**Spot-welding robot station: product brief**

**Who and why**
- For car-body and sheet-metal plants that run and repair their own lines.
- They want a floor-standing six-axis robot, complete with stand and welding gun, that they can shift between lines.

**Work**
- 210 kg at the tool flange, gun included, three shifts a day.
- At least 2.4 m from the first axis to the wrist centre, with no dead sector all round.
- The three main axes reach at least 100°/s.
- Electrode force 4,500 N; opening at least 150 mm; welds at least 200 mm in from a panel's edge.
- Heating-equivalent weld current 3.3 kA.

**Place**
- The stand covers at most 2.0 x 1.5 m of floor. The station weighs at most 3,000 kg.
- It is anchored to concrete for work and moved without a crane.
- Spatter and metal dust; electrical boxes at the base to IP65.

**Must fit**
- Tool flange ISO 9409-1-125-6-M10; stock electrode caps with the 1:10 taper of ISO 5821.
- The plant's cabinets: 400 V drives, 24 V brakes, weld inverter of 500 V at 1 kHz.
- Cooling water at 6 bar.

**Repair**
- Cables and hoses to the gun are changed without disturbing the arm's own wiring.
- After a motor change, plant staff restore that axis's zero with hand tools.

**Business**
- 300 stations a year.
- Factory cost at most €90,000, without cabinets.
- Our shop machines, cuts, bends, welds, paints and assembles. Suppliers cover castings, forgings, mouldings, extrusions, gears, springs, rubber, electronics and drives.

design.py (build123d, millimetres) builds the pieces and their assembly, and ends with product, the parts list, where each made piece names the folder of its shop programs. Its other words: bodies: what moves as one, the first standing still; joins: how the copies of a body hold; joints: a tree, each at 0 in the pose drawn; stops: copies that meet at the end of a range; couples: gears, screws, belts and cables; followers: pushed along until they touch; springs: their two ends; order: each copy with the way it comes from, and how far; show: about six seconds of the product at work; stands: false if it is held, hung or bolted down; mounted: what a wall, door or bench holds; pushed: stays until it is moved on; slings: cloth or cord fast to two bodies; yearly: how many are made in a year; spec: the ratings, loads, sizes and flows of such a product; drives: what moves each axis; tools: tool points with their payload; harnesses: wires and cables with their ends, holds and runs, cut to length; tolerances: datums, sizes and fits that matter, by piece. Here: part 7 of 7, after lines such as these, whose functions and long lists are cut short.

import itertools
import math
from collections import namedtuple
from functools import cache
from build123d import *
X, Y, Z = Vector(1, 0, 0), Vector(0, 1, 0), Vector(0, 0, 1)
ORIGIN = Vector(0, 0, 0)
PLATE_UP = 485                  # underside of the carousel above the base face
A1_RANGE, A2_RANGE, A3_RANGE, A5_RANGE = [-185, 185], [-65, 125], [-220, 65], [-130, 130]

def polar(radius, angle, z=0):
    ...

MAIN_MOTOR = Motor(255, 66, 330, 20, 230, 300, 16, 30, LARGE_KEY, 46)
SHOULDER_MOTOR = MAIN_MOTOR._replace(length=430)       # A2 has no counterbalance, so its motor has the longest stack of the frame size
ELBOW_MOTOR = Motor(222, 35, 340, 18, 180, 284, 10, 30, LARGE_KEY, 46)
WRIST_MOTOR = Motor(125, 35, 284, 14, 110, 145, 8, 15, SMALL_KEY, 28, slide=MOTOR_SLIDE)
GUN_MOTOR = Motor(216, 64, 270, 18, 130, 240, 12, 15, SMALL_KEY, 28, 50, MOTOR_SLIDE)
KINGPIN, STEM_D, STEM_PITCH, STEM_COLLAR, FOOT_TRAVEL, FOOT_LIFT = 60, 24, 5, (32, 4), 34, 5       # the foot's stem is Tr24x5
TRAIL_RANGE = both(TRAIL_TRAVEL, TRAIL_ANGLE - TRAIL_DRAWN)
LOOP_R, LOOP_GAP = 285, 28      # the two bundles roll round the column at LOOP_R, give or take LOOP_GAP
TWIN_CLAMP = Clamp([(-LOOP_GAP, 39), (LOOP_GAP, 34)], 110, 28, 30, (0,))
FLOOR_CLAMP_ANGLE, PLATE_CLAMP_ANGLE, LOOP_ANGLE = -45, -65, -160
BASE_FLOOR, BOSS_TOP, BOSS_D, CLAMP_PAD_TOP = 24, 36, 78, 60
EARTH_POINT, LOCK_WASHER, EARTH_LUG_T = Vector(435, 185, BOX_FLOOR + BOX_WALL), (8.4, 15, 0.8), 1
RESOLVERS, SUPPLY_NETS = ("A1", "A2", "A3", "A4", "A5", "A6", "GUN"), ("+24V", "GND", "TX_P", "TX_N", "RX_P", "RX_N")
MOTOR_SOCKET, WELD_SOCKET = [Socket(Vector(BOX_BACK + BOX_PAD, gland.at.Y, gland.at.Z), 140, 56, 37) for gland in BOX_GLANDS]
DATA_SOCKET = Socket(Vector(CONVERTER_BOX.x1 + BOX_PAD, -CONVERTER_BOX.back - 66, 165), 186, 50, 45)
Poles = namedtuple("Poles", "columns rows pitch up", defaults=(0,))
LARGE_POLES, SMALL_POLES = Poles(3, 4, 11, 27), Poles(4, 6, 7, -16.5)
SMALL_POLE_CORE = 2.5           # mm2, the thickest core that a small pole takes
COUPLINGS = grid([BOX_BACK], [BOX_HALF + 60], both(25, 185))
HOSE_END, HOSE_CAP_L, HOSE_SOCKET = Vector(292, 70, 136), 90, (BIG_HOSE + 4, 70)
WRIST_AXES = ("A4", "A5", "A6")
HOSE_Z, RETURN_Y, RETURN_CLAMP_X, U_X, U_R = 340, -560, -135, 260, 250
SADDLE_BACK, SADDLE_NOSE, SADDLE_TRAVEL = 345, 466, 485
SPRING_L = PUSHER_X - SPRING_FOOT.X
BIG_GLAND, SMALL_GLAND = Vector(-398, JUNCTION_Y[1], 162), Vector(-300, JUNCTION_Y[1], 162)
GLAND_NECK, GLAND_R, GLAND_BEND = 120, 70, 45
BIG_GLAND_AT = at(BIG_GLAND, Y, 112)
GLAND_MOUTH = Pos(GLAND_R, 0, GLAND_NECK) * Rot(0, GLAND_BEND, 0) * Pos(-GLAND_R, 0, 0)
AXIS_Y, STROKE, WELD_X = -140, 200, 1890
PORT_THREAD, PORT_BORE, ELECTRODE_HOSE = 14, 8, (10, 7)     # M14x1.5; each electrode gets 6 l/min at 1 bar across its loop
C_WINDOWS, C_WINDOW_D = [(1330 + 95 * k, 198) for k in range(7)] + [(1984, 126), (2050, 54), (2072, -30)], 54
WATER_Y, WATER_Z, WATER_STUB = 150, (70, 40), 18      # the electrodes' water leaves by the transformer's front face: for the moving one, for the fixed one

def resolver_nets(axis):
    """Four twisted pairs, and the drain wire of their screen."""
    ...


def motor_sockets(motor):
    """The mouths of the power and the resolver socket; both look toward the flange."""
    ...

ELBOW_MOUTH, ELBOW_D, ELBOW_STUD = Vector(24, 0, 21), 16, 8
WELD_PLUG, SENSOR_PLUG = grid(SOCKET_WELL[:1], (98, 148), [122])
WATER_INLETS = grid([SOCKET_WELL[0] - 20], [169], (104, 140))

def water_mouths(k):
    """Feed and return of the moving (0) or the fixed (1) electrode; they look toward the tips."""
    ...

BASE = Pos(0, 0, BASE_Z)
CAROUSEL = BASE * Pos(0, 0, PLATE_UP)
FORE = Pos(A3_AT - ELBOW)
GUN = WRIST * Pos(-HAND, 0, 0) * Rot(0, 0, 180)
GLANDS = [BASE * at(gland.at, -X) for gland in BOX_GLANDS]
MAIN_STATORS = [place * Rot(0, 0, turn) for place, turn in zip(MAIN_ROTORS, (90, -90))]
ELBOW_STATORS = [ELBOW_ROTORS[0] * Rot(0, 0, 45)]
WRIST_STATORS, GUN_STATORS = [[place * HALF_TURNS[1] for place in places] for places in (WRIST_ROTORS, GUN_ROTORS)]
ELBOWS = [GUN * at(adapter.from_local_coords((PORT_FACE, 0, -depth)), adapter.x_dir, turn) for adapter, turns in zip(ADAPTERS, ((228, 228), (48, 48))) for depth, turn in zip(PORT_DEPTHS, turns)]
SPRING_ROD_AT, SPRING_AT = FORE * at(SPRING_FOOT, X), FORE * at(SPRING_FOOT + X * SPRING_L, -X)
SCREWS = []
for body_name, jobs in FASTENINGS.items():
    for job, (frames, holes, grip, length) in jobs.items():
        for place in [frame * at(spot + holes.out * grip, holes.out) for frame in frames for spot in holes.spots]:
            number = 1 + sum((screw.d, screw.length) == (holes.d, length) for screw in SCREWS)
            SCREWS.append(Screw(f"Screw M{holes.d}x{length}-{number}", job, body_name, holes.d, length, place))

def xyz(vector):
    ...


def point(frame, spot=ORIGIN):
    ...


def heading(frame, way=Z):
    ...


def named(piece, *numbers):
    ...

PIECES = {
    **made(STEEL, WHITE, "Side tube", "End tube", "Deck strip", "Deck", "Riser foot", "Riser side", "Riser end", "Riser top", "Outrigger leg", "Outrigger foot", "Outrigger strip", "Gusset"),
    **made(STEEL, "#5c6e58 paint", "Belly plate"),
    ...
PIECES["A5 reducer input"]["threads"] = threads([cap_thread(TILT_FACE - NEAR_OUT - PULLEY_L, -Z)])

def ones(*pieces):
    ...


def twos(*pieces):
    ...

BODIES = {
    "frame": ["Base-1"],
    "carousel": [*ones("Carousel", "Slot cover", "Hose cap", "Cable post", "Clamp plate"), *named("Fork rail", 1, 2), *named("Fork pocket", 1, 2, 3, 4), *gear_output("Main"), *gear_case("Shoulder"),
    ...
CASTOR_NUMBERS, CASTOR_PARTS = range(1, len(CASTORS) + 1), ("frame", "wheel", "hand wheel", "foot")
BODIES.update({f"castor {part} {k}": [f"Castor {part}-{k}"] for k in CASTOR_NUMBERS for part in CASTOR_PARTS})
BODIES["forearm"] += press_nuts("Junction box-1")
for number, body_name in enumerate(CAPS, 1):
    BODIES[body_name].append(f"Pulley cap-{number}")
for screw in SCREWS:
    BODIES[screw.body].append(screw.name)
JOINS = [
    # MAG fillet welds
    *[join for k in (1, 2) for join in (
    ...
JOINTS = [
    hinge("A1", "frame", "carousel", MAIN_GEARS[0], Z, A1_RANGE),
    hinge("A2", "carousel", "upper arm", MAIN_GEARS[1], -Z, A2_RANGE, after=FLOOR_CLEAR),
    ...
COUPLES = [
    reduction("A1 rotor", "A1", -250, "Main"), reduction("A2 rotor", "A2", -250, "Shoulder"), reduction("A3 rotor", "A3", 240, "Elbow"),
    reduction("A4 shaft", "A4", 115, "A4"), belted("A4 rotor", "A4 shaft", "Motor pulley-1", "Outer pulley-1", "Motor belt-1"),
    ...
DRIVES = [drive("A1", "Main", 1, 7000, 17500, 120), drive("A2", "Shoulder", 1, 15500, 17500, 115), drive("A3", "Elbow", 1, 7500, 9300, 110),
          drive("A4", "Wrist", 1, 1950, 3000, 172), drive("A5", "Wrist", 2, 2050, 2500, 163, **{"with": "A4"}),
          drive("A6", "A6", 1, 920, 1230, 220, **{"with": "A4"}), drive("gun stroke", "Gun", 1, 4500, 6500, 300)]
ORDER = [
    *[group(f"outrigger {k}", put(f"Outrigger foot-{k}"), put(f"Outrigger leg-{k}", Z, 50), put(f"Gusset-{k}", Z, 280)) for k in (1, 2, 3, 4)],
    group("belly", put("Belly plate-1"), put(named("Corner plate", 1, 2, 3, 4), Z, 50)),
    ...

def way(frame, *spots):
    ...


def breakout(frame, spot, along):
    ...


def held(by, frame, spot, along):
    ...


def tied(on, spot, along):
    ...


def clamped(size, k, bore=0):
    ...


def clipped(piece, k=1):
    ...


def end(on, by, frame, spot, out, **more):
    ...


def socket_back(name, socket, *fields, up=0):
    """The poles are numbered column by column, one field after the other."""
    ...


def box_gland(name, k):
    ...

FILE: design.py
# Stator, its place and size, its power plug, the power cores in mm2, and the current in A at the drive's rated torque.
SERVOS = {"A1": ("Main motor stator-1", MAIN_STATORS[0], MAIN_MOTOR, "M40", 10, 26), "A2": ("Shoulder motor stator-1", MAIN_STATORS[1], SHOULDER_MOTOR, "M40", 16, 37),
          "A3": ("Elbow motor stator-1", ELBOW_STATORS[0], ELBOW_MOTOR, "M40", 6, 21),
          **{axis: (name, place, WRIST_MOTOR, "M23", 2.5, 10.5) for axis, name, place in zip(WRIST_AXES, (*twos("Wrist motor stator"), "A6 motor stator-1"), WRIST_STATORS)},
          "GUN": ("Gun motor stator-1", GUN_STATORS[0], GUN_MOTOR, "M23", 1.5, 5)}
POWER_CABLES = {16: (1, 16.6), 10: (1, 13.8), 6: (1, 11.4), 2.5: (0.5, 8.5), 1.5: (0.5, 7.2)}       # the brake cores in mm2, and the diameter
BRAKE_AMPS = {**dict.fromkeys(SERVOS, 1), "A2": 2}
ARM_AXES = RESOLVERS[:6]
SIGNAL_COLOURS = ("white", "brown", "green", "yellow", "grey", "pink", "blue", "red", "black")


def servo_ends(*axes):
    ends = {}
    for axis in axes:
        name, place, size, shell = SERVOS[axis][:4]
        for use, plug, mouth in zip(("power", "resolver"), (f"{shell} 6", "M17 9"), motor_sockets(size)):
            ends[f"{axis}_{use}"] = end(name, plug, place, mouth, -Z, keyed="coded insert and axis label", fitted_in_place=shell == "M40")
    return ends


def board_ends(*axes):
    return {f"{axis}_signal": {"board": "Converter board-1", "ref": f"J{RESOLVERS.index(axis) + 2}", "keyed": "axis label"} for axis in axes}


def servo_cables(socket, *axes, large_poles=0):
    """At the socket, each thick core takes the next large pole, and every other core the next small one."""
    cables, large, small = [], iter(range(1, large_poles + 1)), itertools.count(large_poles + 1)
    for axis in axes:
        area, amps = SERVOS[axis][4:]
        brake, d = POWER_CABLES[area]
        power = large if area > SMALL_POLE_CORE else small
        cores = (("U", "black", amps, power), ("V", "brown", amps, power), ("PE", "green-yellow", 0, power),
                 ("BRAKE_P", f"red {brake} mm2", BRAKE_AMPS[axis], small), ("BRAKE_N", f"blue {brake} mm2", BRAKE_AMPS[axis], small), ("W", "grey", amps, power))
        cables += [{"kind": f"4x{area}+2x{brake} ETFE screened robot cable 600 V", "d": d, "from": socket, "to": f"{axis}_power",
                    "cores": [[f"{axis}_{net}" if load else net, str(next(poles)), str(pin), colour, load] for pin, (net, colour, load, poles) in enumerate(cores, 1)]},
                   {"kind": "9x0.14 screened robot cable, twisted pairs and drain wire", "from": f"{axis}_signal", "to": f"{axis}_resolver",
                    "cores": [[net, str(pin), str(pin), colour, 0.05] for pin, (net, colour) in enumerate(zip(resolver_nets(axis), SIGNAL_COLOURS), 1)]}]
    return cables


def water(hose, d, start, stop):
    return [{"kind": hose, "d": d, "from": f"{start}_{side}", "to": f"{stop}_{side}"} for side in ("feed", "return")]


# The wrist package is a wearing part, and unplugs in the junction box. Each pair: its end in the weld package, its end in the wrist package, the plug, its place across the bundle, and the length of its tails.
# The plugs are tight to IP67. The water couplings shut when parted, and lie under the plugs and over the drains.
PARTING = [("primary", "weld", "heavy-duty 3", 0, 22, 112), ("GUN_power", "servo", "M23 6", -24, -18, 107), ("GUN_resolver", "GUN_signal", "M17 9", 4, -14, 125), ("sensors", "timer", "M12 4", 26, -10, 130),
           ("gun_feed", "base_feed", "fitting", 0, -36, 175), ("gun_return", "base_return", "fitting", 20, -34, 180)]
PARTING_Y, PARTING_FAN = -105, 165


def parting_ends(side):
    """The ends in the junction box of the weld package (0) or of the wrist package (1)."""
    return {names[side]: {"by": plug, "body": "forearm", "at": point(FORE, (BIG_GLAND.X + x, PARTING_Y, BIG_GLAND.Z + z)), "out": xyz((Y, -Y)[side]),
                          "mates": f"{('Wrist', 'Weld')[side]} package.{names[1 - side]}", **(dict(row=xyz(X), **WELD_CONTACTS) if "weld" in names else {})}
            for *names, plug, x, z, _ in PARTING}


def electrode_ends(k):
    """The hose ends at the transformer and at the moving (0) or the fixed (1) electrode."""
    return {name: fitting for row, side in enumerate(("feed", "return")) for name, fitting in (
        (f"port_{side}", end("Transformer-1", "fitting", GUN, water_mouths(k)[row], X)),
        (f"electrode_{side}", end(f"Water elbow-{2 * k + 2 - row}", "fitting", ELBOWS[2 * k + 1 - row], ELBOW_MOUTH, X)))}


def sleeved(hold, *lengths):
    """Each hose goes on to its elbow in a spatter sleeve of its own."""
    return [{"via": [hold, length, f"electrode_{side}"], "cover": "red sleeve"} for side, length in zip(("feed", "return"), lengths)]


def into_well(name, length, y, z):
    """A run from the end of the wrist's hose to a plug or fitting of the transformer."""
    return ["gun", length, *way(GUN, (165, y - 45, 215), (240, y, z)), name]

def column_loop(radius):
    """The U in which a bundle rolls round the column as A1 turns."""
    low, high = CLAMP_PAD_TOP + TWIN_CLAMP.half, PLATE_UP - TWIN_CLAMP.half
    bend = [polar((high - low) / 2, angle) for angle in (-90, -45, 0, 45, 90)]
    return way(BASE, polar(radius, -85, low), polar(radius, -125, low),
               *[polar(radius, LOOP_ANGLE - math.degrees(spot.X / radius), (low + high) / 2 + spot.Y) for spot in bend], polar(radius, -135, high), polar(radius, -100, high))


STORED_U = [(150, RETURN_Y, HOSE_Z), *[Vector(U_X, y, HOSE_Z) + polar(U_R, start + turn) for y, start in ((RETURN_Y + U_R, -90), (-U_R, 0)) for turn in (0, 45, 90)], (0, 0, HOSE_Z)]
SMALL_CONDUIT, BIG_CONDUIT = "grey conduit 36", "grey conduit 61"
EARTH_SCREW = next(screw.name for screw in SCREWS if screw.job == "earth")
LAID_AFTER = "Twin clamp half-3"
ELECTRODE_WATER = water("PU hose {}x{} red, spatter-proof".format(*ELECTRODE_HOSE), ELECTRODE_HOSE[0], "port", "electrode")
WELD_CONTACTS = dict(amps=150, mm2=35)
WELD_LEADS = {
    "wires": [["WELD_U", "weld.1", "primary.1", "35 mm2 flex 600 V black", 65], ["PE", "weld.2", "primary.2", "35 mm2 flex green-yellow"],
              ["WELD_V", "weld.3", "primary.3", "35 mm2 flex 600 V brown", 65]],
    "cables": [*servo_cables("servo", "GUN"), *water("PU hose 14x11", 14, "base", "gun"),
               {"kind": "4x0.25 screened robot cable", "from": "timer", "to": "sensors",
                "cores": [[net, str(pin), str(pin), colour, 0.1] for pin, (net, colour) in enumerate(zip(("THERMAL_A", "THERMAL_B", "COIL_A", "COIL_B"), SIGNAL_COLOURS), 1)]}]}
# All supplies come from the cabinets, which are left out.
#   Servo rail, 400 V from seven drives: A1 26 A, A2 37 A, A3 21 A, A4 to A6 10.5 A through the motor socket; the gun's 5 A through the weld socket.
#   Motor socket, 70 A poles: U, V, PE, W of A1 on 1 to 4, of A2 on 5 to 8, of A3 on 9 to 12. 16 A poles: their brakes on 13 to 18, A4 on 19 to 24, A5 on 25 to 30, A6 on 31 to 36.
#   Cores and plugs bear these currents without end; the peaks, 64 A at most, last for seconds.
#   Brake rail, 24 V, 1 A a brake and 2 A for A2's, from the drives' safe brake outputs, in each motor's power cable.
#   Weld rail, 500 V at 1 kHz from the inverter: 240 A while it welds, 65 A on average, through the weld socket to the transformer;
#   its thermal switch and current coil go back to the weld timer in the sensor cable.
#   Logic rail, 24 V, 0.3 A, fused on the converter board, which reads seven resolvers and winding sensors and reports over RS-422 through the data socket.
#   Stop buttons, on pendant and fence, take the torque off all drives, drop the brakes and block the inverter, in two channels.
HARNESSES = [
    {"name": "Arm cables", "after": LAID_AFTER,
     "ends": {"socket": socket_back("Motor socket-1", MOTOR_SOCKET, LARGE_POLES, SMALL_POLES), **servo_ends(*ARM_AXES), **board_ends(*ARM_AXES)},
     "holds": {"board": breakout(BASE, (295, -390, 170), Z), "box": breakout(GLANDS[0], -Z * 26, Z), "entry": box_gland("Motor", 0),
               "floor": clamped("Twin", 1), "plate": clamped("Twin", 2), "slot": breakout(CAROUSEL, polar(268, -24, 56), (2, 7, 3)), "cup": clipped("Cable post"),
               "side": clamped("Small", 1), "shoulder": clamped("Small", 2), "elbow": clamped("Small", 3),
               "gland": held("Small gland-1", FORE, SMALL_GLAND + Y * 30, -Y), "junction": breakout(FORE, (-195, 8, 180), X),
               "upper": breakout(FORE, (150, 92, 232), (8, 2, -1)), "middle": clipped("Cable clip"), "lower": clipped("Small cable clip")},
     "runs": [*[[f"{axis}_signal", 135 - 15 * (k // 2), "board"] for k, axis in enumerate(ARM_AXES)],
              {"via": ["board", 600, *way(BASE, (315, -368, 225), (322, -300, 232), (345, -230, 205), (395, -140, 130), (420, -60, 110), (438, 5, 125), (430, 36, 162)), "box"], "cover": "braid"},
              {"via": ["socket", 76, "box"], "cover": "ties"}, ["box", 46, "entry"],
              {"via": ["entry", 335, *way(BASE, (270, 10, 165), (228, -90, 112)), "floor", 1650, *column_loop(LOOP_R - LOOP_GAP), "plate", 221, "slot"], "cover": "sleeve"},
              {"via": ["slot", 460, *way(CAROUSEL, (250, -60, 78), (222, -22, 90), (180, -28, 102), (160, -75, 128), (135, -125, 165), (85, -172, 188)), "cup"], "cover": "braid"},
              ["cup", 300, *way(CAROUSEL, (-115, -150, 195), (-149, -65, 220)), "A1_power"],
              ["cup", 385, *way(CAROUSEL, (-115, -150, 180), (-152, -30, 205)), "A1_resolver"],
              ["cup", 625, *way(CAROUSEL, (-95, -172, 260), (-85, -175, 360), (-115, -195, 445), (-240, -280, 480)), "A2_power"],
              ["cup", 635, *way(CAROUSEL, (-85, -185, 260), (-75, -190, 350), (-110, -215, 425), (-240, -305, 447)), "A2_resolver"],
              {"via": ["slot", 548, *way(CAROUSEL, polar(266, 10, 86), polar(266, 45, 86)), "side",
                       1125, *way(CAROUSEL, (-200, 325, 92), (-324, 345, 156), (-400, 355, 255), (-440, 360, 465)), "shoulder", 431, "elbow",
                       1450, *way(FORE, (55, 435, -35), (70, 590, 170), (-55, 665, 305), (-235, 585, 330), (-315, 365, 230)), "gland"], "cover": SMALL_CONDUIT},
              {"via": ["gland", 185, *way(FORE, (-275, 25, 172)), "junction", 375, *way(FORE, (-90, 45, 212), (0, 65, 229)), "upper", 155, *way(FORE, (222, 116, 200)), "middle",
                       180, "lower"], "cover": "braid"},
              ["junction", 432, *way(FORE, (-115, -30, 200), (-88, -115, 215), (-100, -210, 175)), "A3_power"],
              ["junction", 478, *way(FORE, (-105, -25, 210), (-75, -115, 222), (-78, -215, 195)), "A3_resolver"],
              ["upper", 295, *way(FORE, (225, 108, 218), (290, 100, 185)), "A5_power"], ["upper", 320, *way(FORE, (225, 106, 210), (290, 100, 160)), "A5_resolver"],
              ["middle", 290, *way(FORE, (300, 112, 25)), "A6_power"], ["middle", 335, *way(FORE, (300, 112, -8)), "A6_resolver"],
              ["lower", 220, *way(FORE, (285, 110, -128)), "A4_power"], ["lower", 265, *way(FORE, (285, 110, -160)), "A4_resolver"]],
     "cables": servo_cables("socket", *ARM_AXES, large_poles=LARGE_POLES.columns * LARGE_POLES.rows)},
    {"name": "Weld package", "after": LAID_AFTER,
     "ends": {"weld": socket_back("Weld socket-1", WELD_SOCKET, Poles(1, 3, 13)), "servo": socket_back("Weld socket-1", WELD_SOCKET, Poles(3, 2, 7), up=38),
              "timer": socket_back("Weld socket-1", WELD_SOCKET, Poles(2, 2, 7), up=-38), **board_ends("GUN"), **parting_ends(0),
              **{f"base_{side}": end(f"Water coupling-{k + 1}", "fitting", BASE, COUPLINGS[k] - X * 24, -X, after=EARTH_SCREW) for k, side in enumerate(("feed", "return"))}},
     "holds": {"box": breakout(GLANDS[1], -Z * 14, Z), "entry": box_gland("Weld", 1), "media": breakout(BASE, (385, 240, 44), -Y), "drum": breakout(BASE, (256, -180, 92), (-4, -6, -1)),
               "floor": clamped("Twin", 1, 1), "plate": clamped("Twin", 2, 1), "slot": breakout(CAROUSEL, HOSE_END - Z * 4, (0, 5, 1)),
               "side": clamped("Large", 1), "shoulder": clamped("Large", 2), "elbow": clamped("Large", 3), "gland": held("Large gland-1", FORE * BIG_GLAND_AT * GLAND_MOUTH, Z * 30, -Z),
               "fan": breakout(FORE, (BIG_GLAND.X, PARTING_Y + PARTING_FAN, BIG_GLAND.Z), -Y)},
     "runs": [["weld", 91, "box"], ["servo", 100, "box"], ["timer", 100, "box"], ["box", 34, "entry"], {"via": ["entry", 225, *way(BASE, (280, -70, 155)), "drum"], "cover": "ties"},
              ["base_feed", 240, *way(BASE, (402, 362, 115), (393, 298, 58)), "media"], ["base_return", 300, *way(BASE, (382, 368, 140), (377, 298, 58)), "media"],
              {"via": ["media", 465, *way(BASE, (378, 130, 55), (335, 30, 70), (295, -90, 75)), "drum"], "cover": "ties"},
              ["GUN_signal", 520, *way(BASE, (275, -370, 160), (305, -358, 222), (322, -300, 224), (350, -225, 212), (425, -125, 185)), "box"],
              {"via": ["drum", 55, "floor", 1850, *column_loop(LOOP_R + LOOP_GAP), "plate", 480, *way(CAROUSEL, polar(320, -25, 45), polar(312, -2, 100)), "slot"], "cover": "sleeve"},
              {"via": ["slot", 428, *way(CAROUSEL, (268, 185, 145), (190, 285, 141)), "side",
                       1260, *way(CAROUSEL, (-170, 600, 141), (-330, 700, 200), (-430, 700, 340), (-440, 580, 510)), "shoulder", 551, "elbow",
                       2020, *way(FORE, (5, 560, 115), (-120, 850, 275), (-350, 1000, 220), (-540, 910, 50), (-520, 565, -10)), "gland"], "cover": BIG_CONDUIT},
              {"via": ["gland", 235, *way(FORE * BIG_GLAND_AT, Z * GLAND_NECK, ORIGIN), "fan"], "cover": "ties"}, *[["fan", pair[-1], pair[0]] for pair in PARTING]], **WELD_LEADS},
    {"name": "Wrist package", "after": LAID_AFTER,
     "ends": {**parting_ends(1), **servo_ends("GUN"), "primary": end("Transformer-1", "heavy-duty 3", GUN, WELD_PLUG, -X, row=heading(GUN, Y), **WELD_CONTACTS),
              "sensors": end("Transformer-1", "M12 4", GUN, SENSOR_PLUG, -X),
              **{f"gun_{side}": end("Transformer-1", "fitting", GUN, WATER_INLETS[k], -X) for k, side in enumerate(("feed", "return"))}},
     "holds": {"fan": breakout(FORE, (BIG_GLAND.X, PARTING_Y - PARTING_FAN, BIG_GLAND.Z), -Y), "tray": clamped("Large", 4), "holder": clamped("Large", 5),
               "gun": breakout(GUN, (70, 5, 222), X)},
     "runs": [*[[pair[1], pair[-1], "fan"] for pair in PARTING],
              {"via": ["fan", 545, *way(FORE, (-315, -470, 165), (-262, RETURN_Y + 8, 215), (-215, RETURN_Y, 305)), "tray"], "cover": "sleeve"},
              {"via": ["tray", 2750, *way(FORE, *STORED_U, (-370, 0, HOSE_Z), (-700, 0, 330), (-1000, 0, 292)), "holder"], "cover": BIG_CONDUIT},
              {"via": ["holder", 121, "gun"], "cover": "sleeve"},
              {"via": into_well("primary", 320, 98, 160), "cover": "sleeve"},      # the weld cores pass over the cheek's edge
              into_well("sensors", 360, 140, 170), into_well("gun_feed", 405, 160, 160), into_well("gun_return", 390, 162, 182),
              ["gun", 405, "GUN_power"], ["gun", 410, "GUN_resolver"]],
     **WELD_LEADS},
    {"name": "Earth lead", "after": EARTH_SCREW,
     "ends": {"socket": socket_back("Motor socket-1", MOTOR_SOCKET, Poles(1, 1, 0), up=-43), "base": end(EARTH_SCREW, "ring M8", BASE, EARTH_POINT + Z * LOCK_WASHER[2], -Y, row=heading(BASE))},
     "runs": [["socket", 220, *way(BASE, (415, 48, 125), (400, 100, 112)), "base"]],
     "wires": [["PE", "socket.1", "base.1", "10 mm2 flex green-yellow"]]},
    {"name": "Data lead", "after": EARTH_SCREW,
     "ends": {"board": {"board": "Converter board-1", "ref": "J1"}, "socket": socket_back("Data socket-1", DATA_SOCKET, Poles(2, 3, 5))},
     "runs": [{"via": ["board", 165, "socket"], "cover": "twisted"}],
     "wires": [[net, f"board.{pin}", f"socket.{pin}", f"AWG24 {colour}", 0.3] for pin, (net, colour) in enumerate(zip(SUPPLY_NETS, ("red", "black", *SIGNAL_COLOURS)), 1)]},
    {"name": "Moving electrode hoses", "after": LAID_AFTER, "ends": electrode_ends(0),
     "holds": {"pair": breakout(GUN, (1075, WATER_Y, WATER_Z[0]), X), "post": clipped("Hose post"), "lug": clipped("Hose clip")},
     "runs": [["port_feed", 82, "pair"], ["port_return", 82, "pair"], *sleeved("lug", 215, 240),
              {"via": ["pair", 35, "post", 440, *way(GUN, (1210, 115, 70), (1262, 25, 70), (1315, -65, 67)), "lug"], "cover": "red sleeve"}],
     "cables": ELECTRODE_WATER},
    {"name": "Fixed electrode hoses", "after": LAID_AFTER, "ends": electrode_ends(1),
     "holds": {"pair": breakout(GUN, (1075, WATER_Y + 22, WATER_Z[1]), (5, 2, 0)),
               **{f"tie{k}": tied("C arm-1", (C_WINDOWS[k][0], 248, 29), X) for k in (0, 3, 5)}, "nose": tied("C arm-1", (2122, C_WINDOWS[-1][1], 29), -Y)},
     "runs": [["port_feed", 90, "pair"], ["port_return", 83, "pair"], *sleeved("nose", 155, 175),
              {"via": ["pair", 272, "tie0", 286, "tie3", 191, "tie5", 475, *way(GUN, (1940, 225, 29), (2095, 70, 29)), "nose"], "cover": "red sleeve"}],
     "cables": ELECTRODE_WATER},
]


product = {
    "name": "Six-axis spot welding robot with servo C-gun",
    "yearly": 300,
    "pieces": PIECES,
    "bodies": BODIES,
    "joins": JOINS,
    "joints": JOINTS,
    "couples": COUPLES,
    "drives": DRIVES,
    "stops": [{"joint": "gun stroke", "at": 0, "between": named("Electrode cap", 1, 2)}, {"joint": "gun stroke", "at": STROKE, "between": ones("Push rod", "Guide pin")},
              *[{"joint": f"castor foot {k}", "at": travel, "between": [f"Castor foot-{k}", f"Castor frame-{k}"]} for k in CASTOR_NUMBERS for travel in (0, FOOT_TRAVEL)],
              *[{"joint": "hose travel", "at": travel, "between": ["Runner block-1", f"Track stop-{k}"]} for k, travel in enumerate((SADDLE_TRAVEL, 0), 1)],
              *[{"joint": joint, "at": angle, "between": ones("Stop pin", "Carousel")} for joint, ends in (("A1", A1_RANGE), ("trailing stop", TRAIL_RANGE)) for angle in ends],
              *[{"joint": joint, "at": angle, "between": ["Upper arm-1", f"{joint} buffer-{k}"]} for joint, ends in (("A2", A2_RANGE[::-1]), ("A3", A3_RANGE)) for k, angle in enumerate(ends, 1)]],
    "followers": [{"joint": "trailing stop", "between": ["Stop pin-1", *twos("A1 buffer")], "pushed": True}],
    "springs": [{"copy": "Return spring-1", "from": ["forearm", point(SPRING_AT, Z * SPRING_L)], "to": ["saddle", point(SPRING_AT)]}],
    "slings": [["Shunt-1", "gun", "ram"]],     # a copper braid, bolted at both ends, that never comes taut
    # The payload is the bare flange's rating: the gun is 187 kg of it, and does not come on top
    "tools": [{"on": "Tool flange-1", "at": point(GUN), "payload_kg": 210}],
    # Once their screws are tight, the dowel holes of these pairs are reamed through both pieces, and the dowels go in from outside.
    "tolerances": {"together": [["Back plate", "Cheek"], ["Gun body", "C arm"]]},
    "harnesses": HARNESSES,
    "order": ORDER,
    "mounted": named("Outrigger foot", 1, 2, 3, 4),     # by eight floor anchors M24
    "stands": False,
    "show": [{"move": {"gun stroke": 160, "A1": 25, "A2": 15, "A3": -20, "A5": 25, "hose travel": 70}, "seconds": 1.2},
             {"move": {"A1": 40, "A2": 28, "A3": -22, "A4": 35, "A5": 45, "A6": -40, "hose travel": 100}, "seconds": 1.0},
             {"move": {"gun stroke": 0}, "seconds": 0.6}, {"move": {"gun stroke": 120}, "seconds": 0.5},
             {"move": {"A1": -30, "A2": 10, "A3": -8, "A4": -30, "A5": 30, "A6": 45, "hose travel": 70}, "seconds": 1.4},
             {"move": {"gun stroke": 0}, "seconds": 0.5}, {"move": {"gun stroke": 100}, "seconds": 0.4},
             {"move": {"A1": 0, "A2": 0, "A3": 0, "A4": 0, "A5": 0, "A6": 0, "gun stroke": 0, "hose travel": 0}, "seconds": 1.2}],
    "spec": {"grams": 2700000, "loads": [{"joint": "gun stroke", "newtons": 4500}],
             "flows": [{"of": "water", "bar": 6, "in": point(feed, -Z * 4), "out": point(drain, -Z * 4)} for drain, feed in (ELBOWS[:2], ELBOWS[2:])]},
}
